Subject: Uncrewed survey catamaran for shallow water

Hello,

We map harbours, reservoirs and river mouths, and too much of that water is too shallow or too foul for our crewed launch. We need a small uncrewed catamaran, battery-driven because several reservoirs forbid fuel. We expect to order 25 a year.

It must carry 45 kg of payload on top, reach 6 knots, and survey for ten hours at 3 knots. It works in salt water, sun and sand, in half a metre of water, and in chop of up to 0.25 m from any side. The instruments should not be thrown about by every wave.

Four people carry it over a beach, so it may weigh 90 kg at most without payload. It travels in our van, whose bay is 2.8 m long, 1.35 m wide between the wheel arches and 1.5 m high. It will be dragged over sand, and that must not harm the propulsion.

Our sonar head is 160 mm across, 85 mm high, weighs 2.6 kg and has four M6 threads on a 128 by 32 mm rectangle. It must look down from below the keels while surveying, come up by remote command for fast runs, and survive touching the ground at survey speed. Our satellite antennas have the usual 5/8-11 thread. The navigator needs two of them at least 1 m apart.

Anyone alongside, on either side, must be able to stop the boat by hand, and it must stop by itself if radio contact is lost.

The boat will be built by a firm with sheet-metal, machining, welding, composite and fabric shops. It has regular suppliers for castings, mouldings, forgings, extrusions, printed parts, rubber, coatings and electronics.

Kind regards,
Survey operations

## Design

**What the water and the beach ask**

1. **Weight afloat.** I budget 69 kg for the boat, so 114 kg with payload. The piece-by-piece sum comes nearer 79 kg, so I size for 124 kg.

2. **Load cases.**
   - 150 N of thrust on each side.
   - One bow on a crest while the other is in a trough.
   - A hard bump at one bow.
   - The sonar or a thruster meeting the ground.
   - The stern dragged over sand.

**Hulls that four people can carry**

3. **Air-filled fabric hulls.** A tube 348 mm across and 1.66 m long has 1.8 m² of skin. In 1.5 mm aluminium that is 7.3 kg per hull; in 1 mm coated polyester it is about 2 kg before patches. Fabric also gives when it lands on a stone. At 0.25 bar the hoop load is 0.025 × 174 = 4.4 N per mm of seam, carried by bonded tapes. A second cloth protects the keel.

4. **Buoyancy.** Immersed to their axes, the tubes and the straight parts of the stern pods lift about 106 kg, and the bows about 32 kg more. Floating level, the boat therefore draws no more than 175 mm.

**Letting the hulls move and the instruments not**

5. **Three supports under the box.** Rigid crossbeams would be lighter, but every wave under one bow would tilt the instruments and twist the box. A spring at each of four corners would let the box sway in roll. So the box stands on two stern feet and one ball pivot on a front arch. The arch joins both hulls, and its middle takes the mean of the two bows.

6. **Range.** The arch feet are 860 mm apart and the arch rolls 20° each way, so one foot can stand 860 × sin 20° = 294 mm above the other. The feet hang 180 mm below the pivot, so at full roll one also moves 88 mm sideways. Over the 925 mm to the stern foot that is 5.4° of yaw. The stern rods run in slots that allow 7° of yaw and block roll.

7. **Sprung rockers.** Each arch foot stands on a rocker 500 mm ahead of its hinge. About 150 N there asks 150 × 500/148 = 507 N of the air spring, or 5 bar on its 36 mm piston. The pump thus adapts it to the payload. Set at 6 bar, the spring reaches about 4.5 kN at full bump, which is 1 kN at the foot. Two rubber buffers add about 0.5 kN there, so I take 1.6 kN.

8. **Arch.** Two 3 mm 6061 plates stand 44 mm apart. The tower bolts are 50 mm from the middle, so the moment at the central window is 1,600 × 0.38 = 608 N m. Its chords are 62 mm apart, and the upper one measures 2 × 3 × 12 mm, so it sees about 136 MPa. Folded channels close the arch to a box, because the feet also push fore and aft.

**Thrusters that survive the beach**

9. **Hinged pods.** A thruster fixed to the box would leave the water in chop. Each one hangs behind a buoyant aluminium pod, hinged to its ski on a rubber torsion spring. Steering is by difference in thrust, so there is no rudder.

10. **Thrust line.** Level thrust would act 450 mm below the hinge with the thruster lowered. Tilting it 12° cuts the lever to 292 mm: 150 N gives 44 N m, against the spring's 156 N m at its 20° stops.

11. **Motor.** A flooded outer-rotor motor drives a ducted propeller directly. It gives 1.5 N m at 3,000 rpm, or 470 W. Ceramic 608 bearings take thrust both ways, and there is no shaft seal to wear in sand.

12. **Beach position.** The post slides 190 mm in its clamp. Raised, the duct's fin is 25 mm above the keel line, behind a skeg with a runner. Lowered, it reaches 165 mm below the keel. A powered lift would put two more drives in salt spray, so this is set by hand.

**The sonar**

13. **Swing and drive.** A 500 mm strut folds aft under the box. At 3 knots the head and wet strut drag about 35 N, or 17 N m at the hinge. The strain-wave actuator is used at 40 N m continuous and 60 N m peak.

14. **Grounding.** A ball-detent limiter lets go at 65 N m within 5 %, above the drive's 60 and below the gear's 70. A bow-shaped guard meets the ground before the head does. At 6 knots the drag alone could trip the limiter, so the head is raised for speed. A sensor reads the strut itself, and so reports the head's true angle.

**Power and stopping**

15. **Packs.** Each ski carries a 25.2 V, 40 Ah pack that feeds its own thruster. Doubling them would add 11 kg and use up the carrying limit.

16. **Stop loop.** A button on each side of the deck, a third on the port battery box and a radio-held switch lie in series with both contactor coils. Any one cuts both thrusters and the sonar drive, while the computer stays alive.

17. **Leads.** Battery and thruster leads hang in loops between box and floats. The thruster's lead crosses above the pod and loops over the post for its travel. Signal leads unplug at the box.

**Making 25 a year**

- Hull cloth: cut flat. The seam between bow and tube lies in one plane, so the tube is a single panel.
- Box, pods, skis and mast: 5052 sheet, laser-cut and folded, and welded where they must be tight. Screws into the box's floor and deck end in blind bosses; those through its transom and the lid's raised top have sealing washers.
- Arch plates and rocker cheeks: laser-cut 6061.
- Hinge blocks, housings and hubs: milled or turned 6061. Hinge pins: turned 316.
- Ducts, propellers and cones: powder-printed PA12, because blades and vanes need no tool that way.
- Battery tubs and lids: vacuum-formed ASA.
- Bought: air springs, rubber hinges, spherical bearings, actuator, limiter, motor parts, packs, electronics, connectors and antennas.

**Assembly and service**

1. Tape the bows on a form and the tubes on a beam, join them, and bond the stern plates in last.
2. Build rocker, spring and stern foot onto each ski, then screw on the hull.
3. Weld the box; fit legs, pivot, sonar, electronics tray, lid and arch.
4. Strap on the batteries, set the box on the floats, and fit the stern rods and the front release pins.
5. Bolt on the pods, then the mast and antennas.

A battery comes off with one strap and one plug. The electronics lie under a lid with 20 screws.

**Check against the brief**

- Payload 45 kg: met for buoyancy, 138 kg against 124. Rails over ribs in the lid carry it: half of it at mid-span bends a rail at 42 MPa, where 6061 yields at 240, and a welded rib at about 30 of 65.
- 6 knots: to be tested. The propellers should give 2 × 75 N there. The hulls' 70 − 35 = 35 N at 3 knots becomes 140 N by the square of speed, before added wave drag. That is too close, so this drag must be worked out before release, and the thrusters enlarged if it passes 150 N.
- Ten hours at 3 knots: **missed**. Electronics take about 105 W. With the sonar down I estimate 70 N of drag, so 70 × 1.54 = 108 W of thrust power, or about 215 W from the packs at half efficiency. The 2.0 kWh then last about 6 hours to empty and 4.5 to the 30 % reserve, so a full day needs two changes of packs. Ten hours on one charge with that reserve take 3.2/0.7 = 4.6 kWh, which adds 14 kg and brings the boat to 93 kg, so I ask the buyer whether two stops a day will do.
- Half a metre of water: met by calculation in calm water; 175 + 165 = 340 mm with all lowered, and about 95 mm more when full thrust swings the pods down by 8°. In chop a trough takes 125 mm more, 560 mm in all: **missed** at full thrust, where the thrusters' fins touch, and the pods then kick up. The posts must be clamped at least 60 mm higher there, if the propellers prove to draw no air.
- Chop of 0.25 m: met in travel for waves under one bow, 294 mm between the feet. A wave from abeam still rolls the box, because the stern feet carry it in roll: up to 17°, for 250 mm across 860 mm. One from ahead lifts both bows together, and so pitches it. In both the calm ride is **missed**: the payload needs a damped cradle, whose weight has to be worked out, free in roll and pitch and pivoted just above the payload's centre of mass, lest it swing in time with the waves, unless the buyer can accept that motion in such chop, which I ask too. The ride is to be tested.
- 90 kg: to be weighed. About 79 kg is expected, 10 kg over my own budget. There are four carrying handles.
- Van: met, at about 2.51 m long, 1.21 m wide and 1.31 m high with antennas folded.
- Sonar: met for mounting, and its face sits 73 mm below the keels. Lifting by command: met, at about 18 N m of the drive's 40. Kick-up is to be tested.
- Antennas 1 m apart: met, 1.04 m, on 5/8-11 studs.
- Stops: met by the circuit, to be proved on each boat.
- Beach: met by geometry with the thrusters raised, as the bows can be lifted 14° before the fin touches. Dragging is to be tested.
- Salt water, sun and sand: not shown. Stainless steel meets aluminium under water, so anodes have to be added to pods, thrusters and the sonar's strut; wear in sand and heat in the sun are to be tested.

Weak spots: someone must wade in to lower the thrusters, beside propellers that the radio can start. A plain main switch could be turned on again behind the wader's back. This one feeds both contactor coils, so it has a key that comes out only when it is off, and the wader takes it along. With the key left in, the danger remains, so the clamps' hexagon key must be chained to it before release; that isn't in the model yet. A hard sideways drag may leave a small set in the skeg, so its side load must be worked out and the plate thickened to suit. The arch's corners at full bump need a strain test. The pod arms' welds must run their full 178 mm, from nose plate to frame, or the thin shell takes the load alone.

The model that follows still has 2.0 kWh of packs and rigid payload rails. The buyer's two answers and the open work named above hold up its release.

design.py (build123d, millimetres) builds the pieces and their assembly, and ends with product, the parts list, where each made piece names the folder of its shop programs. Its other words: bodies: what moves as one, the first standing still; joins: how the copies of a body hold; joints: a tree, each at 0 in the pose drawn; stops: copies that meet at the end of a range; loops: pins that close a linkage; cables: drawn only; order: each copy with the way it comes from, and how far; show: about six seconds of the product at work; bends: pressed aside as the other moves; carries: the load of its use; yearly: how many are made in a year; spec: the ratings, loads, sizes and flows of such a product; drives: what moves each axis; tools: tool points with their payload; balances: it walks, flies, swims or balances. Part 1 of 6:

FILE: design.py
"""Wave-adaptive survey catamaran, 2.5 m. x runs across (+ to port), y aft from the bow, z up from the keel."""

import collections
import functools
import math

from build123d import *


SIDES = (-1, 1)  # starboard, port
UP, DOWN, FORE, AFT, PORT, STBD = (0, 0, 1), (0, 0, -1), (0, -1, 0), (0, 1, 0), (1, 0, 0), (-1, 0, 0)
ON_BASE, HANGING = (Align.CENTER, Align.CENTER, Align.MIN), (Align.CENTER, Align.CENTER, Align.MAX)
PITCH = {3: 0.5, 4: 0.7, 5: 0.8, 6: 1, 8: 1.25, 10: 1.5}
CLEAR = {3: 3.4, 4: 4.5, 5: 5.5, 6: 6.6, 8: 9}
WASHER_T = 1.6  # ISO 7089 M6
SINK = 2.24  # a countersunk head over its thread, ISO 10642
LEAD_IN = 0.4
PIN_D, PIN_PLAY = 12, 0.04  # all hinge pins
GROOVE_D, GROOVE_W, PIN_END, CLIP_GAP = 9, 1.15, 5, 0.3  # E-clip DIN 6799 9, and its end play
BUSH_D, BUSH_FLANGE, PRESS = 14, 1, 0.06  # bushes of ISO 3547, bores 12 and 16, are PRESS larger than their seats
LIGHT_PRESS = 0.02  # the seats of all ball and spherical bearings are N7
RIB_T, RIB_H, SHORT_RIB, LID_RIB_H = 4, 20, 150, 26  # flat bars, welded behind thin sheet that carries a post
WELD_ROOM = 4.5  # round each boss, for its fillet
SEAL_WASHER_T, FOAM_SQUEEZE = 1, 1 / 3

# Hulls
HULL_X, HULL_R, HULL_END, CLOTH, TAPE_T, BOND = 430, 174, 1660, 1, 0.5, 0.05
KEEL_Z = 2 * (CLOTH + BOND)  # the skin stands on two wearing layers
HULL_Z = KEEL_Z + HULL_R
BOW = [(0, 407, 290), (50, 407, 257), (150, 397, 197), (300, 383, 125), (450, 371, 70), (600, 361, 31), (700, 354, 10), (800, HULL_Z + HULL_R, KEEL_Z)]  # y, top line, keel line
SKIN_TO, CAP_DEPTH, CAP_EDGE, CAP_DISC, TAPE_W, SIDE_TAPE_W = 1646, 32, 13, 84, 40, 24
STERN_CUP_DEPTH, STERN_CUP_T, STERN_CUP_EDGE, STERN_DOME_R, STERN_DOME_H = 45, 1.5, 12, 1100, 12  # domed against the hull's 0.25 bar
RAKE, SEAM_Z = 23, 322  # the bow's side seams lie in one raked plane, which starts at this height, so that its gores can be trimmed on the form
GIRTH_Y, GIRTH_TAPE_W = 832, 56  # where the seam between the bow and the parallel tube crosses the keel; it stands square to the raked plane, and lets the tube be one flat panel
LINING_FROM, SEAM_TAPE_TO = 14, 770  # the inner tapes begin under the cap; the outer one ends under the forefoot patch
CHAFE_FROM, CHAFE_DROP = 52, 20  # along and below the raked plane
STRIP_ANGLE, FOREFOOT, FOREFOOT_W = 24, (620, 890), 120  # a rubbing strip runs along the keel; a patch laps its end, the chafe patch and all seams between them
LAP_W, KEEL_LAP_Y, CROWN_LAP_Y, GIRTH_BUTT = 100, (760, 890), (920, 1040), 170  # inner patches lap the ends of the tapes; the girth tape's own ends lie so many degrees from the top, under the keel's
DOUBLER_FROM, DOUBLER_ANGLE = 825, 46  # a second cloth under the whole ski
PATCH_W, PATCH_FROM, PATCH_TO = 108, 92, 325  # its front corners are square
HANDLE_Y, HANDLE_SPAN, HANDLE_LEG, HANDLE_PEAK, HANDLE_R, HANDLE_TAB, WEB_W, WEB_T = 222, 144, 37, 94, 95, 26, 25, 2
VALVE_RISE = 8  # degrees above the hull's middle
VALVES = {"fill": (1126, 88, 44), "relief": (1266, 62, 30)}  # y, flange, hole
FLAP_TOP, FLAP_LAP = 346, 24  # the flap is bonded down to this many degrees above the hull's middle
FLAP_PATCH_Y, FLAP_PATCH_L, FLAP_PATCH_ANGLES = 850, 100, (52, 72)  # a patch keeps the front end of each flap from peeling

# Skis
SKI_FROM, SKI_W, SKI_T, SKI_BEND, SKI_Z, SKI_DEPTH = 832, 256, 4, 5, 356, 54
FLAP_SCREW_Z, FLAP_SCREW_Y = 328, range(860, 1650, 96)
SKI_WINDOW_X, SKI_WINDOWS = 42, [(1060, 34, 200), (1235, 52, 31), (1375, 58, 196), (1571, 46, 138)]  # y, width, length; in two rows, beside the strip that the tube bears on
CLEAT_X, CLEAT_Y, CLEAT_HOLES = 105, 900, 40
BASE_T = 5
BASE_Z = SKI_Z + BASE_T
BASE_BOLTS = [(s * x, y) for s in SIDES for x, y in ((108, 960), (108, 1050), (108, 1140), (88, 1005), (88, 1095))]

# Rockers and air springs
ROCKER_Y, ROCKER_Z, ROCKER_W, CHEEK_T = 1165, 400, 124, 6
ROCKER_IN = ROCKER_W - 2 * CHEEK_T
LUG_T, LUG_L, LUG_SCREWS = 12, 50, 32
LUG_X = ROCKER_W / 2 + 1.4 + LUG_T / 2
PIN_GRIP = 2 * LUG_X + LUG_T
DROOP, HEEL_Y, HEEL_R = 3, 1214, 8  # the cheeks' heels land on the base when the rocker has risen so many degrees
HEEL_Z = ROCKER_Z - HEEL_R + (BASE_Z + HEEL_R - ROCKER_Z + (HEEL_Y - HEEL_R - ROCKER_Y) * math.sin(math.radians(DROOP))) / math.cos(math.radians(DROOP))
CHEEK = [(620, 492), (620, 522), (715, 522), (735, 511), (1185, 458), (1185, 404), (HEEL_Y, 378), (HEEL_Y, HEEL_Z), (1188, HEEL_Z), (1145, 380), (1110, 412), (790, 466), (705, 492)]
FOOT_Y, FOOT_Z = 665, 510
NOSE_FROM, NOSE_TO, NOSE_Z, NOSE_H, NOSE_SCREW_Y, NOSE_POCKET = 620, 700, 492, 30, (636, 684), (42, 20)
NOSE_HOLLOWS, NOSE_HOLLOW_DEPTH = [((20, 638), (22, 26)), ((22.5, 687), (27, 16))], 25  # centre and size, on both sides of the pin and over the bumper
STUD_AT, BRACE_AT, BRACE_D = (47, 628), (880, 463), 20
BUMP_STOP_X, BUMP_STOP_Y, BUMP_STOP_D, BUMP_STOP_H, BUMP_SEAT_H = 41, 874, 25, 40, 10  # the brace lands on two rubber buffers, and squeezes them by a fifth
BUMPER_D, BUMPER_H, BUMPER_Y, BUMPER_SCREWS, BUMPER_WEB, BUMPER_BORE = 98, 45, 670, 56, 14, 13
BUMP = 10  # degrees that the rocker drops; the spring then has 4 of its stroke left, and the bumper touches the hull
RELEASE_D, TAB_X = 10, 36
LANYARD_X, LANYARD_Y, LANYARD_Z, FERRULE_Z = (62, 7), NOSE_FROM - 7, 446, (469, 477)  # the lanyard's two falls, its bight, and the ferrule on each fall
EYE_LOW, EYE_HIGH, EYE_W = (885, 379), (1010, 470), 22  # air spring, 165 between eyes and 38 of stroke; its lever is 148 at rest and 116 at full bump
SPRING_L = math.dist(EYE_LOW, EYE_HIGH)
SPRING_OUT, SPRING_STROKE, PISTON = 165, 38, (84, 94)
CLEVIS_W, CLEVIS_L, CLEVIS_SCREWS = 40, 34, (31, 22)
BRIDGE_TILT, BRIDGE_H, BRIDGE_BAR, BRIDGE_LEG, BRIDGE_EAR = 7, (-16, 11), (16, 30), (12, -22), -12  # holds the spring's upper eye; sizes from that eye
BRIDGE_SCREWS = [(-15, -9), (23, -9)]

# Front arch
ARCH_T, ARCH_GAP, SPACER_D = 3, 44, 12
ARCH_W = ARCH_GAP + 2 * ARCH_T
ARCH_TOP, ARCH_FOOT = 662, 551
ARCH_EDGE = [(0, ARCH_TOP), (136, ARCH_TOP), (461, 607), (461, ARCH_FOOT), (390, ARCH_FOOT), (135, 578), (0, 586)]
ARCH_WINDOWS = [[(405, 596), (405, 571), (381, 571)], [(400, 601), (366, 572), (282, 620)], [(346, 573), (269, 618), (256, 590), (263, 581)],
                [(259, 625), (241, 586), (142, 645)], [(230, 584), (139, 639), (139, 592)]]
ARCH_PORT, ARCH_PORT_Z = (84, 48), 626
ARCH_SPACERS = [(374, 564), (408, 606), (269, 629), (251, 578), (136, 652), (136, 599)]
CHORD_T, CHORD_H, CHORD_END, CHORD_PAD = 1.5, 15, 8, 7  # channels close the arch above and below, for the feet also push it fore and aft
CHORDS = {"upper": (ARCH_EDGE[1], ARCH_EDGE[2], [ARCH_SPACERS[n] for n in (4, 2, 1)], CHORD_END),
          "lower": (ARCH_EDGE[5], ARCH_EDGE[4], [ARCH_SPACERS[n] for n in (5, 3, 0)], 40)}  # the edge that each follows, its screws, and its run inboard of the first
TIP_W, TIP_H, TIP_SCREWS, TIP_SCREW_Z = 58, 28, 40, 562
KEY_W, KEY_H, KEY_SCREW, KEY_WINDOW = 152, 20, (66, 652), (76, 26)
COLLAR_D, COLLAR_H = 52, 22

# Arch pivot
PIVOT_Y, PIVOT_Z, PIVOT_D, PIVOT_ROLL = 732, 690, 25, 20
TOWER_W, TOWER_BASE, TOWER_BOLTS, LOCK_Y, LOCK_D = 50, (132, 11), 100, 650, 6
FLANGE_D, FLANGE_T, FLANGE_FLAT, PAD_T = 100, 18, 36, 10
FLANGE_SCREWS = [(s * 27, z) for s in SIDES for z in (25, -25)]
PIVOT_BEARING = (42, 16, 35.5, 20)  # GE 25: outside, outer ring's width, ball, inner ring's width
PEG_AT, PEG_D, PEG_L = (66, 599), 20, 79  # two pegs run through the arch and meet a stop on the box at either end of its roll
STOP_Z, STOP_D, STOP_L, STOP_WEB, BUFFER_T, PAD_TONGUE = 580, 32, 30, 21, 5, (60, 563)

# Centre box; sizes inside the sheet
BOX_T, BOX_END_T, BOX_BEND, SEAM = 2, 4, 2, 0.1
BOX_FROM, BOX_TO, BOX_SHOULDER_Y, BOX_NOSE_X, BOX_X = 754, 1561, 937, 145, 303
FLOOR_Z, KNUCKLE_Z, ROOF_Z = 562, 691, 740
DECK_Z, BELLY_Z, INSET = ROOF_Z + BOX_T, FLOOR_Z - BOX_T, ROOF_Z - KNUCKLE_Z
CHEEK_ANGLE = math.atan2(BOX_X - BOX_NOSE_X, BOX_SHOULDER_Y - BOX_FROM)
DECK_NOSE_X, DECK_MITRE = BOX_NOSE_X - INSET / math.cos(CHEEK_ANGLE), INSET * math.tan(CHEEK_ANGLE / 2)
BOSS_D, BOSS_H = 16, 20
DRAINS = [(s * 53, 570) for s in SIDES]  # screws on sealing washers, low in the nose
KEELSON_X, KEELSON_T, KEELSON_H, BOX_VENT_Z = 81, 3, 17, 700
HATCH_Y, HATCH, HATCH_RIM, FRAME_W, FRAME_T, GASKET_T, RIM_T = 1200, (500, 480), 28, 20, 6, 6, 3
LID_GAP = GASKET_T * (1 - FOAM_SQUEEZE)  # a spacer round each screw sets the gasket's squeeze
RIM_Z = DECK_Z + FRAME_T + LID_GAP
CROWN, CROWN_H = (422, 402), 18
CROWN_Z = RIM_Z + RIM_T + CROWN_H
HATCH_SCREWS = [(i * (HATCH[0] - 16) / 10, j * (HATCH[1] - 16) / 10) for i in range(-5, 6, 2) for j in range(-5, 6, 2) if 5 in (abs(i), abs(j))]
RAIL_X, RAIL_SPAN, RAIL_BLOCK, RAIL_D, RAIL_H, RAIL_SCREWS = -21, 254, (24, 42, 35), 19, 21, 30  # a clamp has 11 of room under each rail
RAIL_WALL, RAIL_Y = 1.5, [HATCH_Y + e * 3 * (HATCH[1] - 16) / 10 for e in SIDES]  # each rail stands over a rib, in line with two of the lid's screws
BIG_GLANDS = [(s * 196, 1457) for s in SIDES]  # battery leads, in the floor
THRUSTER_SOCKETS = [(s * 150, 1525) for s in SIDES]  # in the floor
M12, TNC, SOCKET_OUT, SOCKET_IN = 12, 12.7, 32, 12  # bulkhead sockets: their threads, and how far they stand out with their plugs, and in
FLOOR_SOCKETS = {"sonar": (-112, 1440), "sonar drive": (110, 1525), "strut": (-110, 1525)}
DECK_SOCKETS = {"camera": (-150, 1520), "lights": (150, 1520)}
DECK_COAX = {"link": (-110, 1520), "backup": (110, 1520), "heading": (130, 1480)}
DECK_STOPS, MAIN_SWITCH = [(s * 215, 1525) for s in SIDES], (-215, 1470)  # one stop button on each side
DECK_SWITCH, TUB_SWITCH = (22, 22.3, 3.2, 24.1, 45), (16, 16.2, 1.7, 17.9, 22)  # IEC 60947-5-1: barrel, hole, the key notch's width, hole and notch together; depth behind the panel's face
SWITCH_THREAD = 12
SHOULDER_WAY = (math.sqrt(0.5), 0, math.sqrt(0.5))
SHOULDER_COAX = [(BOX_X - INSET / 2 + BOX_T * SHOULDER_WAY[0], y, KNUCKLE_Z + INSET / 2 + BOX_T * SHOULDER_WAY[2]) for y in (990, 1060)]  # satellite antennas

# Stern arch and feet
STERN_Y, STERN_Z, STERN_YAW = BOX_TO + BOX_END_T + ARCH_W / 2, 382, 7
STERN_EDGE = [(160, 737), (217, 737), (484, 462), (484, 412), (376, 412), (325, 442), (216, 462), (160, 560)]  # the port leg
STERN_WINDOWS = [[(394, 452), (468, 452), (468, 459), (360, 570), (308, 570)], [(297, 586), (344, 586), (272, 660), (243, 660)],
                 [(357, 462), (330, 457), (231, 475), (286, 560)], [(217, 485), (174, 563), (174, 570), (272, 570)], [(174, 586), (267, 586), (174, 714)]]
LEG_LEAN, LEG_SCREWS, LEG_WEB_T, LEG_WALL = 36, (92, 167, 242, 332, 422), 12, (2, 3, 14)  # the web points at the stern rod; its screws, from the rod; its floor, flanges and posts
LEG_MIDDLE = (LEG_SCREWS[0] + LEG_SCREWS[-1]) / 2
LEG_LINE = [(HULL_X - run * math.sin(math.radians(LEG_LEAN)), STERN_Z + run * math.cos(math.radians(LEG_LEAN))) for run in LEG_SCREWS]
LEG_SPACERS = [(172, 578), (220, 471)]
LEG_BOLTS, LEG_FREE = [*LEG_LINE[2:], LEG_SPACERS[0]], [*LEG_LINE[:2], LEG_SPACERS[1]]  # through the transom, close to its floor, side and deck; below the box
YOKE_W, YOKE_LUG, YOKE_TOP, YOKE_THROAT, YOKE_SCREWS, YOKE_SCREW_Z, YOKE_WINDOW = 108, 12, 56, 20, 84, 42, (62, 22)
STERN_BEARING = (22, 7, 18, 10)  # GE 12
HOUSING_T, HOUSING_R, HOUSING_SCREWS = 10, 17, 22
RETAINER, RETAINER_GROOVE = (19.6, 22.8, 0.5), 0.6  # a retaining ring holds the bearing against its lip
GUIDE_T, GUIDE_X, GUIDE_SCREW_Y, ROD_FLOAT = 10, 70.5, (-28, 25, 54), 2
SHOE_FROM, SHOE_TO, SHOE_W = 1548, 1656, 228
SHOE_BOLTS = [(s * 101, y) for s in SIDES for y in (1562, 1642)]

# Pods
POD_Y, POD_SWING, POD_STOP_R = 1710, 20, 48  # hinge
POD_T, POD_NOSE_Y, POD_RAKE, POD_RAMP_Y, POD_RAMP, POD_END, POD_NOSE_T, POD_END_T = 1.5, 1712, 15, 2000, 30, 2395, 1.5, 3
POD_R = 175
POD_IN = POD_R - POD_T
SKEG, SKEG_T, SKEG_RIM, SKEG_RIB, RUNNER_W, RUNNER_Z = (2040, 2320, 2300), 3, 40, (2290, 22), 32, 1  # nose, heel and head of the skeg on which the pod is beached; its rib's place and height
RAILS_IN, RAILS_OUT = 2 * GUIDE_X - GUIDE_T, 2 * GUIDE_X + GUIDE_T
TORSION_W, TORSION_L, TORSION_CORE, CORE_L, TORSION_BOLTS, TORSION_HOLE = 60, 120, 52, 130, 25, 10.2  # the rubber torsion spring that is the hinge, between the rails
SHIM_T = (RAILS_IN - CORE_L) / 2
ARM_T, ARM_L, ARM_RIM, POD_FRAME, POD_VENT = 4, 180, 8, (25, 2), (80, 290)
ARM_X = TORSION_L / 2 - ARM_T
ARM_TOE = POD_NOSE_Y - POD_Y  # each arm's foot begins over the nose plate and ends over the frame, so that its weld does not end on the bare shell
HINGE_U_X, HINGE_U_LEG, HINGE_CAP_T = ARM_X - 4, TORSION_W / 2 + 3, 4  # two square U-bolts draw the housing up into the arms' square holes, against a cap that lies on both arms
HINGE_U_TOP = TORSION_W / 2 + ARM_RIM + HINGE_CAP_T + 9
HINGE_SPACER, GRIP_AT = (TORSION_CORE + 0.3, 76, 5), (104, 22)  # a thrust ring between each arm and its rail; the stern's carrying handle, from the hinge
POST_D, POST_PLAY, POST_BORE, POST_TOP, CLAMP, CLAMP_Z, CLAMP_SCREWS = 25, 0.1, 17, 479, (72, 22, 44), 262, (57, 28)
POST_DROP, POST_KEY, CLAMP_W = 190, 4, 34  # the thrusters stand raised for the beach, and run so much lower
CLAMP_FOOT, CLAMP_EAR, CLAMP_SLIT, PINCH_AT = 8, (20, 31), 2, (23, 22)
CLIP_Y, CLIP_H, POD_RIB, POD_RIB_Z = (2110, 2190), 8, 108, 286  # cable clips on the pod; the length and the middle of its ribs
POST_Y = POD_END + POD_END_T + CLAMP[1]

# Thrusters, measured aft from the duct's lip
PROP_Z, DUCT_R, DUCT_BORE, DUCT_L, HUB_R, SOCKET_AT, SOCKET_H, SOCKET_W = 122, 74, 66, 105, 35, 62, 28, 36
THRUST_TILT = 12  # the thrust points up toward the pod's hinge: 150 N turn the pod by 8 degrees, and full astern leaves the duct's top 50 under water
FIN_H, FIN_T, FIN_TO = 20, 8, 86  # a raked fin under the duct rides up a shoal, and the pod kicks up on its hinge from 340 N
NOSE_TIP, HUB_FROM, ROTOR_FROM, ROTOR_TO, MOTOR_BASE_FROM, MOTOR_BASE_TO, TAIL_TO = -32, 16, 21, 68, 70, 86, 150
ROTOR_R, STATOR_D, STATOR_L, STATOR_BORE, WINDING = 31.5, 53, 30, 27, 4  # 1.5 N m are 11 kPa of shear in the air gap
PROP_PITCH, BLADES = 110, 3  # at 3,000 rpm and 6 knots each takes 1.5 N m and gives 75 N; 150 N at rest
PROP_SHAFT_D, BEARING_D, BEARING_W, BEARING_RING = 8, 22, 7, 12  # ball bearing 608: the rear one takes the thrust ahead, the front one astern
SLIP_FIT = 0.03  # the ceramic inner rings bear no press: they slide on, and are set in retaining compound
PROP_SCREW_R, VANE_AT, VANE_SEAT, VANE_ANGLES = 15, 96, 4, (30, 150, 270)
TAIL_SCREW_R, TAIL_ANGLES, TAIL_WEB, TAIL_BORE = 27, (0, 120, 240), 6, 6
TAIL_NOTCH = 112  # from here aft the screws' counterbores are open to the side, so that their outer wall ends blunt, 2.8 thick
MOTOR_LEAD, LEAD_AT, WIRE_R, WIRE_HOLE = 10, 78, 20, 6
SHAFT_GROOVE, SHAFT_NOSE = (6, 0.75), 3.5  # E-clip DIN 6799 6
POST_FOOT = PROP_Z + DUCT_R + 2
POST_SCREW_Z = POST_FOOT + SOCKET_H / 2

# Battery boxes
BATTERY_Y, TRAY_T, MAT_T, TUB, TUB_H, TUB_T, TUB_DRAFT = 1375, 2, 3, (174, 274), 100, 2.9, 3
TUB_RIBS, TUB_RIB, TUB_FLANGE = (50, 41), (16, 3), (202.6, 302.6)  # ribs at so much x and y; their width and height
TUB_Z = SKI_Z + TRAY_T + MAT_T
TRAY, TRAY_H, TRAY_SLOT_Z, TRAY_WINDOW = (TUB[0] + 10, TUB[1] + 12), 30, 17, (84, 190)
TRAY_BOLTS = [(s * 72, e * 115) for s in SIDES for e in SIDES]
LID, LID_T, LID_SKIRT, DOME, DOME_H, SEAL_T, SEAL_W = (208, 308), 2.5, 18, (152, 284), 45, 6, 13
LID_LUGS, LID_LUG = (62, 90), (36, 4, 7)  # finger lugs at so much x and y; their width, height, and how far below the shoulder they begin
LID_Z = TUB_Z + TUB_H + SEAL_T * (1 - FOAM_SQUEEZE) + LID_T  # the lid rests on its seal alone, and its skirt is located by the tub's flange
PORT_Z, PORT_Y, PANEL_HOLE, PANEL_IN = 52, (-82, 0, 82), 20.5, 18
PANEL_SEAL = 0.2  # each fitting stands off the formed wall on the O-ring in its flange
PACK, PACK_X, FOAM_T = (116, 236, 136), -8, 10  # it stands off centre, away from the sockets

# Mast and antennas
MAST_Y, MAST_W, MAST_D, MAST_T, MAST_TOP, PLATE_T = 1470, 110, 80, 3, 1226, 4
MAST_WINDOWS, MAST_WINDOW = (810, 910, 1060), (40, 82)  # heights and size, in the flanges
MAST_BOLTS = [(s * 68, MAST_Y + y) for s in SIDES for y in (8, 68)]
BAR_Y, BAR_Z, BAR_D, BAR_WALL, BAR_L = 1510, 1192, 50, 2, 592
HEAD, HEAD_Z, HEAD_SCREWS = (114, 58, 70), 1188, (76, -24)
CAMERA_Z, CAMERA_R, CAMERA_L, CAMERA_STRAP_ANGLE = 1078, 60, 36, 33
CAMERA_SCREWS = [(36 * math.cos(math.radians(a)), 36 * math.sin(math.radians(a))) for a in VANE_ANGLES]
BEACON_X, BEACON_SCREWS, WIND_X, PARKED = 13, 56, -41, (4, -11, 14)
SIDE_LIGHT_Z, LOOM_Z, LOOM_D = 1128, 1170, 20
BEACON_LEAD, LEAD_BACK, LEAD_HOLE = (-22, 1184), 13, 12
FOLD, FOLD_PIN = 80, 4  # the antennas fold up about the crossbar, between the ends of a slot
WHIP_X, WHIP_TILT, WHIP_Z, WHIP_FRONT, BRACKET_T, BRACKET_W = (-168, 205), 10, 58, -48, 4, 42
DISH_Y, DISH_Z, STAND_TOP, STAND_T, STAND_FOOT, STAND_SCREWS = 782, 852, 838, 3, (52, 44, 18), 24
STAND_X, STAND_BEND = (STAND_FOOT[0] + STAND_T) / 2 + 0.1, 5
DISC_Y, DISC_Z, DISC_SCREWS = 925, 814, 40
HEADING_Y, BOOM_Z, BOOM, BOOM_WALL, BOOM_NOSE, BOOM_MITRE = 1820, 985, (50, 25), 2, 16, 60  # the heading antenna stands behind the mast, over 1 m from the survey antenna
N_THREAD, N_PITCH, N_GRIP, N_PLUG = 22, 1.058, 9, 34  # N connector, 5/8-24: bracket and nut leave 14 of the socket's thread free, and its plug needs 10.7
DISH_SOCKET, DISH_THREAD = (20, -42, 13), 12
STUD_D, STUD_PITCH = 15.875, 2.309  # survey antenna stud, 5/8-11 UNC

# Sonar mount
SONAR_Y, SONAR_Z, SONAR_DROOP, SONAR_SHAFT_D, JOURNAL_D, SONAR_BUSH_D = 1330, 516, 7, 20, 16, 18
STRUT_L, STRUT_W, STRUT_TOP, STRUT_T, STRUT_HUB_D = 500, 88, 14, 3, 30  # the flanges' top leaves a finger 30 under the box
STRUT_TONGUE, STRUT_WEB_FROM, STRUT_ACCESS = 20, 24, 12  # the flanges run on round the hub, between the limiter's screws
STRUT_WEB_Z, STRUT_CLIP_Y, STRUT_LEAD = -27, (152, 368), (60, -6)  # the sonar's lead lies on the web and leaves by one side
HOOD_W, HOOD_FROM, HOOD_TO, HOOD_T, HOOD_DROP = 320, -76, 68, 2, 68
HOOD_WINDOW = (160, 110)  # between the blocks
APRON_SCREWS = [(x, 500) for x in (-135, 0, 135)]  # fixings for a splash skirt
HOOD_BOLT_X, BLOCK_X, BLOCK_T, BLOCK_BOLTS, BLOCK_FOOT = 144, 97, 12, 116, 12
GEAR_D, GEAR_L, GEAR_PILOT, GEAR_SCREW_R, OUTPUT_D, OUTPUT_SCREW_R, OUTPUT_OUT = 80, 85, 56, 34.5, 50, 17.5, 4  # strain wave actuator of size 17
LIMITER_D, LIMITER_FACE, LIMITER_PILOT, LIMITER_SCREW_R, LIMITER_HUB = 74, 70, 40, 28, 11  # a sealed ball-detent torque limiter: the strut kicks up from 65 N m, and drops in again at one angle only
HUB_FLANGE_T, HUB_NECK, HUB_BORE, SHAFT_FLANGE_D, SHAFT_END = 6, (22, -52), (20, 96), 52, 55
SHAFT_KEY, KEY_SEAT, KEY_X = (6, 28), 3.5, 72  # DIN 6885 A 6 x 6 x 28
SENSOR_D, SENSOR_H, SENSOR_SCREWS, SENSOR_EAR, MAGNET = 28, 14, 38, 3, (6, 3)  # a Hall sensor reads a magnet in the hub's end
PLUMB_D = 16
PLUMB_STOP = (STRUT_WEB_Z - STRUT_T - PLUMB_D / 2, -45)  # the drive presses the lowered strut against this bar, and its brake holds it there
SONAR_D, SONAR_H, SONAR_SCREWS = 160, 85, (128, 32)
GUARD_R, GUARD_W, GUARD_SPAN, GUARD_DROP, GUARD_BOLT_X = 320, 25, 436, 108, 100
GUARD_POST_D, GUARD_POST_L, STEM_FROM = 16, SONAR_H + 8, 390  # the lowered bow leads the head by 28 and runs 12 deeper, outside its beams
GUARD_BOLT_Z = GUARD_R - GUARD_DROP - math.sqrt((GUARD_R - GUARD_W / 2) ** 2 - GUARD_BOLT_X**2)

# Electronics on their tray: centre, then size
SHELF, SHELF_Z, SHELF_LEDGE = (424, 404), FLOOR_Z + BOSS_H + BOX_T, 16
SHELF_BOLTS = [(s * x, y) for s in SIDES for x, y in ((197, 1013), (197, 1387), (30, 1168), (48, 1285), (48, 1375))]  # four stand round the navigator, over the sonar's hinge
UNITS = {"Computer": ([(-85, 1085)], (190, 130, 58)), "Radio": ([(110, 1060)], (130, 84, 32)), "Navigator": ([(0, SONAR_Y)], (60, 56, 36)),
         "Converter": ([(-135, 1210)], (104, 62, 26)), "Fuse block": ([(-132, 1325)], (120, 70, 36)), "Contactor": ([(-44, 1220), (12, 1220)], (46, 50, 50)),
         "Motor controller": ([(92, 1325), (152, 1325)], (50, 96, 28)), "Backup receiver": ([(188, 1150)], (30, 46, 14))}
BOARD_AT, BOARD, BOARD_R, BOARD_HOLES, STANDOFF_H = (105, 1190), (110, 80, 1.6), 3, (100, 70), 10
PLUGS = {"supply": (-46, 8), "stop": (-34, 31), "coil": (-19, 31), "starboard": (0, 31), "port": (16, 31), "lights": (34, 31), "receiver": (47, -4), "computer": (-30, -31), "sonar drive": (22, -31),
         "packs": (-12, -31), "strut": (5, -31)}


# ---------------------------------------------------------------- features that many pieces share


def facing(point, way, x_dir=None):
    """The place at point whose z looks that way."""
    return Plane(point, x_dir=x_dir, z_dir=way).location


def grid(across, along):
    return [(i * across / 2, j * along / 2) for i in SIDES for j in SIDES]


def mirrored(half):
    """A closed outline from its port half, which starts and ends on the centre line."""
    return [*half, *[(-x, z) for x, z in half[::-1] if x]]


def cut_round(outline, spots, face):
    """Cuts a hole of that (radius, depth) outline at each spot of a face that looks the given way."""
    tool = Solid.revolve(Face(Wire.make_polygon([(r, 0, -z) for r, z in [(0, outline[0][1]), *outline, *[(0, outline[-1][1])] * bool(outline[-1][0])]])), 360, Axis.Z)
    add([facing(spot, face) * tool for spot in spots], mode=Mode.SUBTRACT)


def drilled(d, depth, spots, face=UP):
    cut_round([(d / 2, 0), (d / 2, depth)], spots, face)


def seat(d, depth, spots, face=UP, through=True):
    """A reamed or bored hole with a lead-in at each mouth."""
    far = [(d / 2, depth - LEAD_IN), (d / 2 + LEAD_IN, depth)] if through else [(d / 2, depth)]
    cut_round([(d / 2 + LEAD_IN, 0), (d / 2, LEAD_IN), *far], spots, face)


def tapped(d, depth, spots, face=UP):
    """A blind thread; the tap drill goes three pitches deeper and ends in its point."""
    core, end = (d - PITCH[d]) / 2, depth + 3 * PITCH[d]
    cut_round([(d / 2, 0), (d / 2, depth), (core, depth), (core, end), (0, end + 0.6 * core)], spots, face)


def countersunk(d, depth, spots, face=UP):
    cut_round([(SINK * d / 2, 0), (CLEAR[d] / 2, (SINK * d - CLEAR[d]) / 2), (CLEAR[d] / 2, depth)], spots, face)


def corner(sketch, *points):
    return [sketch.vertices().sort_by_distance((*p, 0))[0] for p in points]


def rounded(points, radius):
    """A polygon with one radius, or one for each corner."""
    with BuildSketch() as shape:
        Polygon(*(points if sum(a[0] * b[1] - a[1] * b[0] for a, b in zip(points, [*points[1:], points[0]])) > 0 else points[::-1]), align=None)
        for point, r in zip(points, radius if isinstance(radius, list) else [radius] * len(points)):
            if r:
                fillet(corner(shape, point), r)
    return shape.sketch


def panel(width, length, radius):
    with BuildSketch() as shape:
        RectangleRounded(width, length, radius)
    return shape.sketch


def strip(line, t, radius):
    """The section of a strip t thick that is bent along a middle line, with the inner radius of its bends."""
    points = [Vector(*p) for p in line]
    ways = [(b - a).normalized() for a, b in zip(points, points[1:])]
    normals = [Vector(-w.Y, w.X) for w in ways]
    shifts = [normals[0], *[(a + b) / (1 + a.dot(b)) for a, b in zip(normals, normals[1:])], normals[-1]]
    radii = radius if isinstance(radius, list) else [radius] * (len(line) - 2)
    left = [a.cross(b).Z > 0 for a, b in zip(ways, ways[1:])]
    edge = lambda s: [tuple(p + n * (s * t / 2))[:2] for p, n in zip(points, shifts)]
    bends = lambda s: [0, *[r + t * (turn != (s > 0)) for r, turn in zip(radii, left)], 0]
    return rounded(edge(-1) + edge(1)[::-1], bends(-1) + bends(1)[::-1])


def turned(outline, radius=0):
    """A solid of revolution about z from its (radius, z) outline."""
    with BuildPart() as part:
        revolve(Plane.XZ * rounded(outline, radius), Axis.Z)
    return part.part


def block(x, y, z):
    """The box between two values of x, y and z."""
    return Solid.make_box(abs(x[1] - x[0]), abs(y[1] - y[0]), abs(z[1] - z[0]), Plane((min(x), min(y), min(z))))


def plate(outline, t, holes=(), windows=(), plane=Plane.XY):
    """A flat piece: an outline less its windows and its holes, which are given as (diameter, centres)."""
    with BuildPart() as part:
        with BuildSketch(plane):
            add(outline)
            for window in windows:
                add(window, mode=Mode.SUBTRACT)
            for d, centres in holes:
                with Locations(*centres):
                    Circle(d / 2, mode=Mode.SUBTRACT)
        extrude(amount=t, dir=plane.z_dir)
    return part.part


def keyed_hole(switch):
    """The panel hole of a control switch, with its notch toward +x."""
    _, d, width, over, _ = switch
    with BuildSketch() as shape:
        Circle(d / 2)
        Rectangle(over - d / 2, width, align=(Align.MIN, Align.CENTER))
    return shape.sketch


def hexagon(across, z0, z1):
    return Solid.extrude(Face(Wire.make_polygon([Vector(across / math.sqrt(3), 0, z0).rotate(Axis.Z, 60 * k) for k in range(6)])), (0, 0, z1 - z0))


# ---------------------------------------------------------------- standard parts


@functools.cache
def button(d, length):
    """ISO 7380."""
    head, key = {3: (5.7, 2), 4: (7.6, 2.5), 5: (9.5, 3), 6: (10.5, 4)}[d]
    with BuildPart() as part:
        with BuildSketch(Plane.XZ):
            with BuildLine():
                Polyline((0.62 * key, 0.55 * d), (0, 0.55 * d), (0, -length), (0.4 * d, -length), (d / 2, 0.1 * d - length), (d / 2, 0), (head / 2, 0), (head / 2, 0.08 * d))
                RadiusArc((head / 2, 0.08 * d), (0.62 * key, 0.55 * d), -0.6 * head)
            make_face()
        revolve(axis=Axis.Z)
        add(hexagon(key, 0.2 * d, d), mode=Mode.SUBTRACT)
    return part.part


@functools.cache
def cap_screw(d, length):
    """ISO 4762."""
    head, key = {3: (5.5, 2.5), 4: (7, 3), 5: (8.5, 4), 6: (10, 5), 8: (13, 6), 10: (16, 8)}[d]
    with BuildPart() as part:
        add(turned([(0, -length), (0.4 * d, -length), (d / 2, 0.1 * d - length), (d / 2, 0), (head / 2, 0), (head / 2, 0.9 * d), (head / 2 - 0.1 * d, d), (0, d)]))
        add(hexagon(key, 0.45 * d, d), mode=Mode.SUBTRACT)
    return part.part


@functools.cache
def flat_screw(d, length):
    """ISO 10642."""
    with BuildPart() as part:
        add(turned([(0, -length), (0.4 * d, -length), (d / 2, 0.1 * d - length), (d / 2, (1 - SINK) * d / 2), (SINK * d / 2, 0), (0, 0)]))
        add(hexagon({5: 3, 6: 4}[d], -0.4 * d, 0), mode=Mode.SUBTRACT)
    return part.part


@functools.cache
def lock_nut(d):
    """ISO 7040."""
    across, body, height = {5: (8, 4.7, 6.2), 6: (10, 5.2, 7)}[d]
    with BuildPart() as part:
        add(hexagon(across, 0, body))
        Cylinder(0.46 * across, height, align=ON_BASE)
        Hole(d / 2)
    return part.part


@functools.cache
def thin_nut(d, across, height):
    with BuildPart() as part:
        add(hexagon(across, 0, height))
        Hole(d / 2)
    return part.part


@functools.cache
def ring(bore, d, length):
    with BuildPart() as part:
        Cylinder(d / 2, length, align=ON_BASE)
        Hole(bore / 2)
    return part.part


@functools.cache
def e_clip(groove=GROOVE_D):
    """DIN 6799."""
    d, t, gap = {6: (12, 0.7, 2.6), 9: (18.5, 1.1, 3.9)}[groove]
    with BuildPart() as part:
        add(ring(groove, d, t))
        add(block((0, d), (-gap, gap), (0, 2 * t)), mode=Mode.SUBTRACT)
    return part.part


@functools.cache
def bush(bore, d, flange, length):
    """A flanged polymer bush: the flange lies on z = 0."""
    r = bore / 2 + 0.015
    return turned([(r, BUSH_FLANGE), (r, -length), (d / 2 - 0.3, -length), (d / 2 + PRESS / 2, 0.5 - length), (d / 2 + PRESS / 2, 0), (flange / 2, 0), (flange / 2, BUSH_FLANGE)])


def tapping_screw(d, length):
    return turned([(0, -length), (0.35, -length), (d / 2, 0.8 * d - length), (d / 2, 0), (0.94 * d, 0), (0.94 * d, 0.48 * d), (0.64 * d, 0.83 * d), (0, 0.83 * d)])


@functools.cache
def bulkhead_socket(d):
    """With its plug screwed on: its thread points to -z."""
    with BuildPart() as part:
        add(turned([(0, -SOCKET_IN), (d / 2, -SOCKET_IN), (d / 2, 9), (7.5, 9), (7.5, 21), (5, 24), (5, SOCKET_OUT), (0, SOCKET_OUT)]))
        add(hexagon(17, 0, 3))
    return part.part


@functools.cache
def gland(d, cable):
    """A dome cable gland: its thread points to -z."""
    with BuildPart() as part:
        add(turned([(0, -10), (d / 2, -10), (d / 2, 0), (0.58 * d, 0), (0.58 * d, 1.3 * d), (0, 1.3 * d)], [0, 0, 0, 0, 0.2 * d, 0]))
        add([hexagon(1.25 * d, 0, 4), hexagon(1.2 * d, 8, 0.95 * d)])
        Hole(cable / 2 + 0.2)
    return part.part


def spherical_outer(d, width, ball, _):
    with BuildPart() as part:
        Cylinder(d / 2, width)
        Sphere(ball / 2 + 0.03, mode=Mode.SUBTRACT)
    return part.part


def spherical_inner(bore, ball, width, neck=0):
    with BuildPart() as part:
        Sphere(ball / 2)
        Cylinder(ball, width, mode=Mode.INTERSECT)
        if neck:
            Cylinder(neck / 2, width)
        Hole(bore / 2)
    return part.part


def ball_row(play):
    return Pos(0, 0, BEARING_W / 2) * Solid.make_torus((BEARING_D + PROP_SHAFT_D) / 4, 2 + play)


def make_bearing_inner():
    with BuildPart() as part:
        add([ring(PROP_SHAFT_D, BEARING_RING, BEARING_W), ball_row(0)])
    return part.part


def make_bearing_outer():
    with BuildPart() as part:
        add(ring(BEARING_D + PROP_SHAFT_D - BEARING_RING, BEARING_D, BEARING_W))
        add(ball_row(0.03), mode=Mode.SUBTRACT)
    return part.part


# ---------------------------------------------------------------- hulls, about the keel under the bow's tip


def hull_lines(y):
    """The heights of the top line and the keel at y, on fair curves through the rows of BOW."""
    y = min(y, BOW[-1][0])
    k = max(i for i, row in enumerate(BOW[:-1]) if row[0] <= y)
    a, b = BOW[k], BOW[k + 1]
    h, t = b[0] - a[0], (y - a[0]) / (b[0] - a[0])
    slope = lambda i, c: 0 if i == len(BOW) - 1 else (BOW[i + 1][c] - BOW[max(i - 1, 0)][c]) / (BOW[i + 1][0] - BOW[max(i - 1, 0)][0])
    return [(1 + 2 * t) * (1 - t) ** 2 * a[c] + t * (1 - t) ** 2 * h * slope(k, c) + t * t * (3 - 2 * t) * b[c] + t * t * (t - 1) * h * slope(k + 1, c) for c in (1, 2)]


def hull_section(y, off, seam):
    top, keel = hull_lines(y)
    return Wire.make_circle((top - keel) / 2 + off, Plane((0, y, (top + keel) / 2), x_dir=seam, z_dir=AFT))


@functools.cache
def hull_form(off, seam=UP):
    """The inflated bow with its rounded tip, grown by off."""
    sections = [hull_section(y, off, seam) for y in (*range(0, BOW[-2][0], 50), *range(BOW[-2][0], BOW[-1][0] + 1, 25))]
    bow = Solid.make_loft(sections).split(Plane((0, max(0, CLOTH + BOND - off), 0), z_dir=AFT))
    bow = bow.fillet(CAP_EDGE + off, bow.faces().sort_by(Axis.Y)[0].edges())
    return bow.fuse(Solid.extrude(Face(sections[-1]), (0, 2 * HULL_R, 0)))


# Each hull is a parallel tube of one panel and a bow of three gores, all cut flat. Their edges butt, and a tape laps each seam from inside.
# The seams along the hull have a tape or the doubler outside as well; the side gores meet on the keel for only their last 80 mm, between two patches.
RAKED, FAR = Pos(0, 0, SEAM_Z) * Rot(-RAKE, 0, 0), 1000
GIRTH, TIP, TAPE_END = ((RAKED.inverse() * Pos(0, y, z)).position.Y for y, z in ((GIRTH_Y, KEEL_Z), (LINING_FROM, BOW[0][1]), (SEAM_TAPE_TO, KEEL_Z)))  # along the raked plane
LINING_TO, RIM_FROM = GIRTH - GIRTH_TAPE_W / 2 - BOND, HULL_END - STERN_CUP_DEPTH
SKIN, INSIDE, OUTSIDE, DOUBLE = (-CLOTH, CLOTH), (-CLOTH - BOND - TAPE_T, TAPE_T), (BOND, TAPE_T), (BOND, CLOTH)  # each layer's place on the form, and its thickness
PATCH_OFF = TAPE_T + 2 * BOND  # the handle's patch lies over the crown tape
OVER_TAPE, OVER_STRIP = (INSIDE[0] - BOND - TAPE_T, TAPE_T), (CLOTH + 2 * BOND, CLOTH)

Gore = collections.namedtuple("Gore", "off t frame x y z side")  # a layer of the bow between three pairs of planes, which is laid on from that side
SIDE_GORES = {s: Gore(*SKIN, RAKED, (s * BOND, s * FAR), (-FAR, GIRTH - BOND), (BOND, FAR), (s, 0, 0)) for s in SIDES}
BOTTOM_GORE = Gore(*SKIN, RAKED, (-FAR, FAR), (-FAR, GIRTH), (-FAR, -BOND), DOWN)
TOP_TAPE = Gore(*INSIDE, RAKED, (-TAPE_W / 2, TAPE_W / 2), (TIP, LINING_TO), (SIDE_TAPE_W * 3, FAR), UP)
LINING_TAPE = Gore(*INSIDE, RAKED, (-FAR, FAR), (LINING_FROM, LINING_TO), (-TAPE_W / 2, TAPE_W / 2), DOWN)
SEAM_TAPE = Gore(*OUTSIDE, RAKED, (-FAR, FAR), (CAP_DEPTH + SIDE_TAPE_W / 3, TAPE_END), (-SIDE_TAPE_W / 2, SIDE_TAPE_W / 2), DOWN)
CHAFE_PATCH = Gore(*DOUBLE, RAKED, (-FAR, FAR), (CHAFE_FROM, FAR), (-FAR, -CHAFE_DROP), DOWN)
FOREFOOT_PATCH = Gore(*OVER_STRIP, Pos(), (-FOREFOOT_W / 2, FOREFOOT_W / 2), FOREFOOT, (-FAR, HULL_Z), DOWN)
KEEL_LAP = Gore(*OVER_TAPE, Pos(), (-LAP_W / 2, LAP_W / 2), KEEL_LAP_Y, (-FAR, HULL_Z), DOWN)
CROWN_TAPE = Gore(*OUTSIDE, Pos(), (-TAPE_W / 2, TAPE_W / 2), (CAP_DEPTH + BOND, DOUBLER_FROM - BOND), (SEAM_Z, FAR), UP)
HANDLE_PATCH = Gore(PATCH_OFF, CLOTH, Pos(), (-PATCH_W / 2, PATCH_W / 2), (PATCH_FROM, PATCH_TO), (SEAM_Z, FAR), UP)
BOW_CAP = Gore(*DOUBLE, Pos(), (-FAR, FAR), (-FAR, CAP_DEPTH), (-FAR, FAR), FORE)  # pleated round its rim


def gore_form(gore, off):
    return gore.frame.inverse() * hull_form(off, UP if gore.side in (DOWN, FORE) else DOWN if gore.side == UP else tuple(-v for v in gore.side))


def make_gore(gore):
    """A piece of coated fabric as it lies on the inflated bow, built in its own frame. The gores are gathered over the tip, under the cap."""
    with BuildPart() as part:
        add(gore_form(gore, gore.off + gore.t) & block(gore.x, gore.y, gore.z))
        add(gore_form(gore, gore.off), mode=Mode.SUBTRACT)
    return part.part


def station(y, frame=Pos()):
    return Plane(frame * facing((0, y, 0), AFT))


Sleeve = collections.namedtuple("Sleeve", "off t first sweep start end")  # a layer of the parallel tube: degrees from its top, degrees round it, and its two ends
BUTT, TAPE_ANGLE, LAP_ANGLE = (math.degrees(arc / HULL_R) for arc in (BOND, TAPE_W / 2, LAP_W / 2))
TUBE_SKIN = Sleeve(*SKIN, BUTT, 360 - 2 * BUTT, station(GIRTH + BOND, RAKED), station(SKIN_TO))
GIRTH_TAPE = Sleeve(*INSIDE, GIRTH_BUTT, 360 - 2 * BUTT, *[station(GIRTH + e * GIRTH_TAPE_W / 2, RAKED) for e in SIDES])
TUBE_TAPE = Sleeve(*INSIDE, -TAPE_ANGLE, 2 * TAPE_ANGLE, station(GIRTH + GIRTH_TAPE_W / 2 + BOND, RAKED), station(SKIN_TO))  # it runs on over the stern plate's rim
RIM_FILLER = Sleeve(*INSIDE, TAPE_ANGLE + BUTT, 360 - 2 * (TAPE_ANGLE + BUTT), station(RIM_FROM), station(SKIN_TO))  # gives that rim an even seat all round
DOUBLER = Sleeve(*DOUBLE, -DOUBLER_ANGLE, 2 * DOUBLER_ANGLE, station(DOUBLER_FROM), station(SKIN_TO))
KEEL_STRIP = Sleeve(*DOUBLE, 180 - STRIP_ANGLE, 2 * STRIP_ANGLE, station(BOW[-1][0]), station(SKIN_TO))
CROWN_LAP = Sleeve(*OVER_TAPE, -LAP_ANGLE, 2 * LAP_ANGLE, *[station(y) for y in CROWN_LAP_Y])
FLAP_PATCH = Sleeve(*OVER_STRIP, FLAP_PATCH_ANGLES[0], FLAP_PATCH_ANGLES[1] - FLAP_PATCH_ANGLES[0], *[station(FLAP_PATCH_Y + e * FLAP_PATCH_L / 2) for e in SIDES])


def make_sleeve(sleeve):
    with BuildPart() as part:
        with BuildSketch(Plane(Pos(0, 0, HULL_Z) * Rot(0, sleeve.first, 0) * Plane.YZ.location)):
            with Locations((0, HULL_R + sleeve.off)):
                Rectangle(HULL_END, sleeve.t, align=Align.MIN)
        revolve(axis=Axis((0, 0, HULL_Z), AFT), revolution_arc=sleeve.sweep)
        split(bisect_by=sleeve.start)
        split(bisect_by=sleeve.end, keep=Keep.BOTTOM)
    return part.part


def valve_place(kind, side):
    way = Vector(side * math.cos(math.radians(VALVE_RISE)), 0, math.sin(math.radians(VALVE_RISE)))
    return facing(Vector(0, VALVES[kind][0], HULL_Z) + way * HULL_R, way, AFT)


def make_skin(side):
    """The parallel tube, of polyurethane-coated fabric, with its valves on that side."""
    with BuildPart() as part:
        add(make_sleeve(TUBE_SKIN))
        for kind, (_, _, hole) in VALVES.items():
            with Locations(valve_place(kind, side)):
                Cylinder(hole / 2, 20, mode=Mode.SUBTRACT)
    return part.part


def make_bow_disc():
    with BuildPart() as part:
        Cylinder(CAP_DISC / 2, CLOTH, align=ON_BASE)
    return part.part

def make_handle_strap():
    half = [(HANDLE_SPAN / 2, HANDLE_LEG), (HANDLE_SPAN / 2, WEB_T / 2), (HANDLE_SPAN / 2 + HANDLE_TAB, WEB_T / 2)]
    with BuildPart() as part:
        extrude(Plane.YZ * strip([*[(-y, z) for y, z in half[::-1]], (0, HANDLE_PEAK), *half], WEB_T, [3, 15, HANDLE_R, 15, 3]), WEB_W / 2, both=True)
    return part.part


def make_handle_grip():
    slope = math.atan2(HANDLE_PEAK - HANDLE_LEG, HANDLE_SPAN / 2)
    centre, sweep = HANDLE_PEAK - (HANDLE_R + WEB_T / 2) / math.cos(slope), 2 * math.degrees(slope) - 1
    with BuildPart() as part:
        with BuildSketch(Plane(Pos(0, 0, centre) * Rot(-sweep / 2, 0, 0) * Plane.XZ.location)):
            with Locations((0, HANDLE_R + 1)):
                RectangleRounded(WEB_W + 8, 13, 6)
            with Locations((0, HANDLE_R + WEB_T + BOND)):
                Rectangle(WEB_W + 0.4, 20, align=(Align.CENTER, Align.MAX), mode=Mode.SUBTRACT)
        revolve(axis=Axis((0, 0, centre), PORT), revolution_arc=sweep)
    return part.part


def make_flap():
    """Stands against the ski's flange, then turns out and lies on the tube. Built about the tube's axis."""
    x, r, turn = SKI_W / 2, HULL_R + BOND, 10
    root = math.acos((x + CLOTH + turn) / (r + CLOTH + turn))
    on_tube = lambda radius, angle: (radius * math.cos(angle), radius * math.sin(angle))
    knee, lap, top = (r + CLOTH + turn) * math.sin(root), math.radians(FLAP_LAP), FLAP_TOP - HULL_Z
    with BuildPart() as part:
        with BuildSketch(Plane.XZ):
            with BuildLine():
                Polyline((x + CLOTH, knee), (x + CLOTH, top), (x, top), (x, knee))
                for off, bend in ((0, turn + CLOTH), (CLOTH, turn)):
                    RadiusArc((x + off, knee), on_tube(r + off, root), -bend)
                    RadiusArc(on_tube(r + off, root), on_tube(r + off, lap), r + off)
                Line(on_tube(r, lap), on_tube(r + CLOTH, lap))
            make_face()
        extrude(amount=FLAP_L / 2, both=True)
        drilled(CLEAR[4], CLOTH, [(x + CLOTH, y - FLAP_Y, FLAP_SCREW_Z - HULL_Z) for y in FLAP_SCREW_Y], PORT)
    return part.part


FLAP_Y = (FLAP_SCREW_Y[0] + FLAP_SCREW_Y[-1]) / 2
FLAP_L = 2 * (SKIN_TO - FLAP_Y)
STERN_CUP_R = HULL_R + INSIDE[0] - BOND


def stern_profile(off):
    """The stern plate's outside, less off, as (radius, z): its crown, the middle and end of its dome, the middle and end of its knuckle, and its rim."""
    dome, knuckle, centre = STERN_DOME_R - off, STERN_CUP_EDGE + STERN_CUP_T - off, STERN_DOME_R - STERN_DOME_H
    r = STERN_CUP_R - off - knuckle
    turn = math.asin(r / (dome - knuckle))
    z = centre - (dome - knuckle) * math.cos(turn)
    return [*[(dome * math.sin(a), centre - dome * math.cos(a)) for a in (0, turn / 2, turn)],
            *[(r + knuckle * math.sin(a), z - knuckle * math.cos(a)) for a in (turn / 2 + math.pi / 4, math.pi / 2)], (r + knuckle, STERN_CUP_DEPTH)]


def make_stern_plate():
    outside, inside = stern_profile(0), stern_profile(STERN_CUP_T)
    with BuildPart() as part:
        with BuildSketch(Plane.XZ):
            with BuildLine():
                for points in (outside, inside):
                    ThreePointArc(*points[:3])
                    ThreePointArc(*points[2:5])
                Polyline(*outside[4:], *inside[:3:-1])
                Line(outside[0], inside[0])
            make_face()
        revolve(axis=Axis.Z)
    return part.part


def make_valve(kind):
    """A boat valve in its saddle-shaped boot, with its cap on."""
    _, flange, hole = VALVES[kind]
    with BuildPart() as part:
        add(turned([(0, -10), (flange / 2, -10), (flange / 2, 1), (0.36 * flange, 6), (0.3 * flange, 6), (0.3 * flange, 3), (0.27 * flange, 3), (0.27 * flange, 9), (0, 10)]))
        with Locations((0, 0, -HULL_R - BOND / 2)):
            Cylinder(HULL_R + BOND * 1.5, 2 * flange, rotation=(0, 90, 0), mode=Mode.SUBTRACT)
        with Locations((0, 0, 2)):
            Cylinder(hole / 2 - 0.3, 32, align=HANGING)
        Box(0.45 * flange, 4, 13, align=ON_BASE)
    return part.part


# ---------------------------------------------------------------- skis, rockers and stern feet


def make_ski():
    x, length = (SKI_W - SKI_T) / 2, HULL_END - SKI_FROM
    deck = lambda spots: [(x, y - SKI_FROM, 0) for x, y in spots]
    with BuildPart() as part:
        extrude(Plane.XZ * strip([(-x, -SKI_DEPTH), (-x, -SKI_T / 2), (x, -SKI_T / 2), (x, -SKI_DEPTH)], SKI_T, SKI_BEND), length, dir=AFT)
        extrude(rounded([(-84, -1), (84, -1), (58, 30), (-58, 30)], [0, 0, 25, 25]), SKI_T, dir=DOWN, mode=Mode.SUBTRACT)
        for y, width, run in SKI_WINDOWS:
            for s in SIDES:
                extrude(Pos(s * (SKI_WINDOW_X + width / 2), y - SKI_FROM) * panel(width, run, 15), SKI_T, dir=DOWN, mode=Mode.SUBTRACT)
        drilled(CLEAR[6], SKI_T, deck(BASE_BOLTS + SHOE_BOLTS))
        drilled(CLEAR[5], SKI_T, deck([(x, BATTERY_Y + y) for x, y in TRAY_BOLTS] + [(s * CLEAT_X, CLEAT_Y + e * CLEAT_HOLES / 2) for s in SIDES for e in SIDES]))
        for s in SIDES:
            drilled(4, SKI_T, [(s * SKI_W / 2, y - SKI_FROM, FLAP_SCREW_Z - SKI_Z) for y in FLAP_SCREW_Y], (s, 0, 0))
    return part.part


def make_cleat():
    with BuildPart() as part:
        extrude(panel(26, 70, 10), 7)
        extrude(panel(18, 58, 8), 28)
        add(Solid.make_loft([Wire.make_ellipse(w, h, Plane((0, y, z), x_dir=PORT, z_dir=AFT)) for y, z, w, h in ((-82, 39, 5, 3), (-50, 34, 8, 6), (0, 31, 11, 8), (50, 34, 8, 6), (82, 39, 5, 3))]))
        drilled(5, 16, [(0, e * CLEAT_HOLES / 2, 0) for e in SIDES], DOWN)
    return part.part


LUG_HOLES = [(s * LUG_X, ROCKER_Y + e * LUG_SCREWS / 2) for s in SIDES for e in SIDES]
CLEVIS_HOLES = [(x, EYE_LOW[0] + y) for x, y in grid(*CLEVIS_SCREWS)]
BUMP_HOLES = [(s * BUMP_STOP_X, BUMP_STOP_Y) for s in SIDES]
BRIDGE_AT = Pos(0, *EYE_HIGH) * Rot(-BRIDGE_TILT, 0, 0)
CHEEK_SCREWS = [*[(y, NOSE_Z + NOSE_H / 2) for y in NOSE_SCREW_Y], BRACE_AT, *[tuple((BRIDGE_AT * Pos(0, *spot)).position)[1:] for spot in BRIDGE_SCREWS]]
SHOE_HOLES = [(s * GUIDE_X, STERN_Y + y) for s in SIDES for y in GUIDE_SCREW_Y] + [(0, STERN_Y + e * HOUSING_SCREWS / 2) for e in SIDES]


def make_rocker_base():
    """Carries the spring's clevis, the bump stops and the rocker's lugs. Built about the rocker's hinge."""
    own = lambda spots: [(x, y - ROCKER_Y) for x, y in spots]
    outline = rounded(own(mirrored([(55, 860), (55, 917), (119, 946), (119, 1155), (76, 1216)])), 8)
    window = rounded(own(mirrored([(36, 925), (77, 955), (77, 1118), (48, 1135), (48, 1190)])), 8)
    with BuildPart() as part:
        add(plate(outline, BASE_T, [(CLEAR[6], own(BASE_BOLTS))], [window]))
        countersunk(5, BASE_T, [(*p, 0) for p in own(LUG_HOLES + CLEVIS_HOLES + BUMP_HOLES)], DOWN)
    return part.part


def make_rocker_lug():
    height, r = ROCKER_Z - BASE_Z, 17
    with BuildPart() as part:
        extrude(Plane.YZ * rounded([(-LUG_L / 2, 0), (LUG_L / 2, 0), (LUG_L / 2, 24), (r, height + r), (-r, height + r), (-LUG_L / 2, 24)], [0, 0, 10, 10, 10, 10]), LUG_T / 2, both=True)
        seat(PIN_D, LUG_T, [(LUG_T / 2, 0, height)], PORT)
        tapped(5, 13, [(0, e * LUG_SCREWS / 2, 0) for e in SIDES], DOWN)
    return part.part


def make_clevis():
    height = EYE_LOW[1] - BASE_Z
    with BuildPart() as part:
        with BuildSketch(Plane.XZ):
            add(rounded(mirrored([(CLEVIS_W / 2, 0), (CLEVIS_W / 2, height + 13), (EYE_W / 2, height + 13), (EYE_W / 2, 6)]), [1, 2, 1, 4.5, 4.5, 1, 2, 1]))
        extrude(amount=CLEVIS_L / 2, both=True)
        seat(PIN_D, CLEVIS_W, [(CLEVIS_W / 2, 0, height)], PORT)
        tapped(5, 9, [(x, y, 0) for x, y in grid(*CLEVIS_SCREWS)], DOWN)
    return part.part
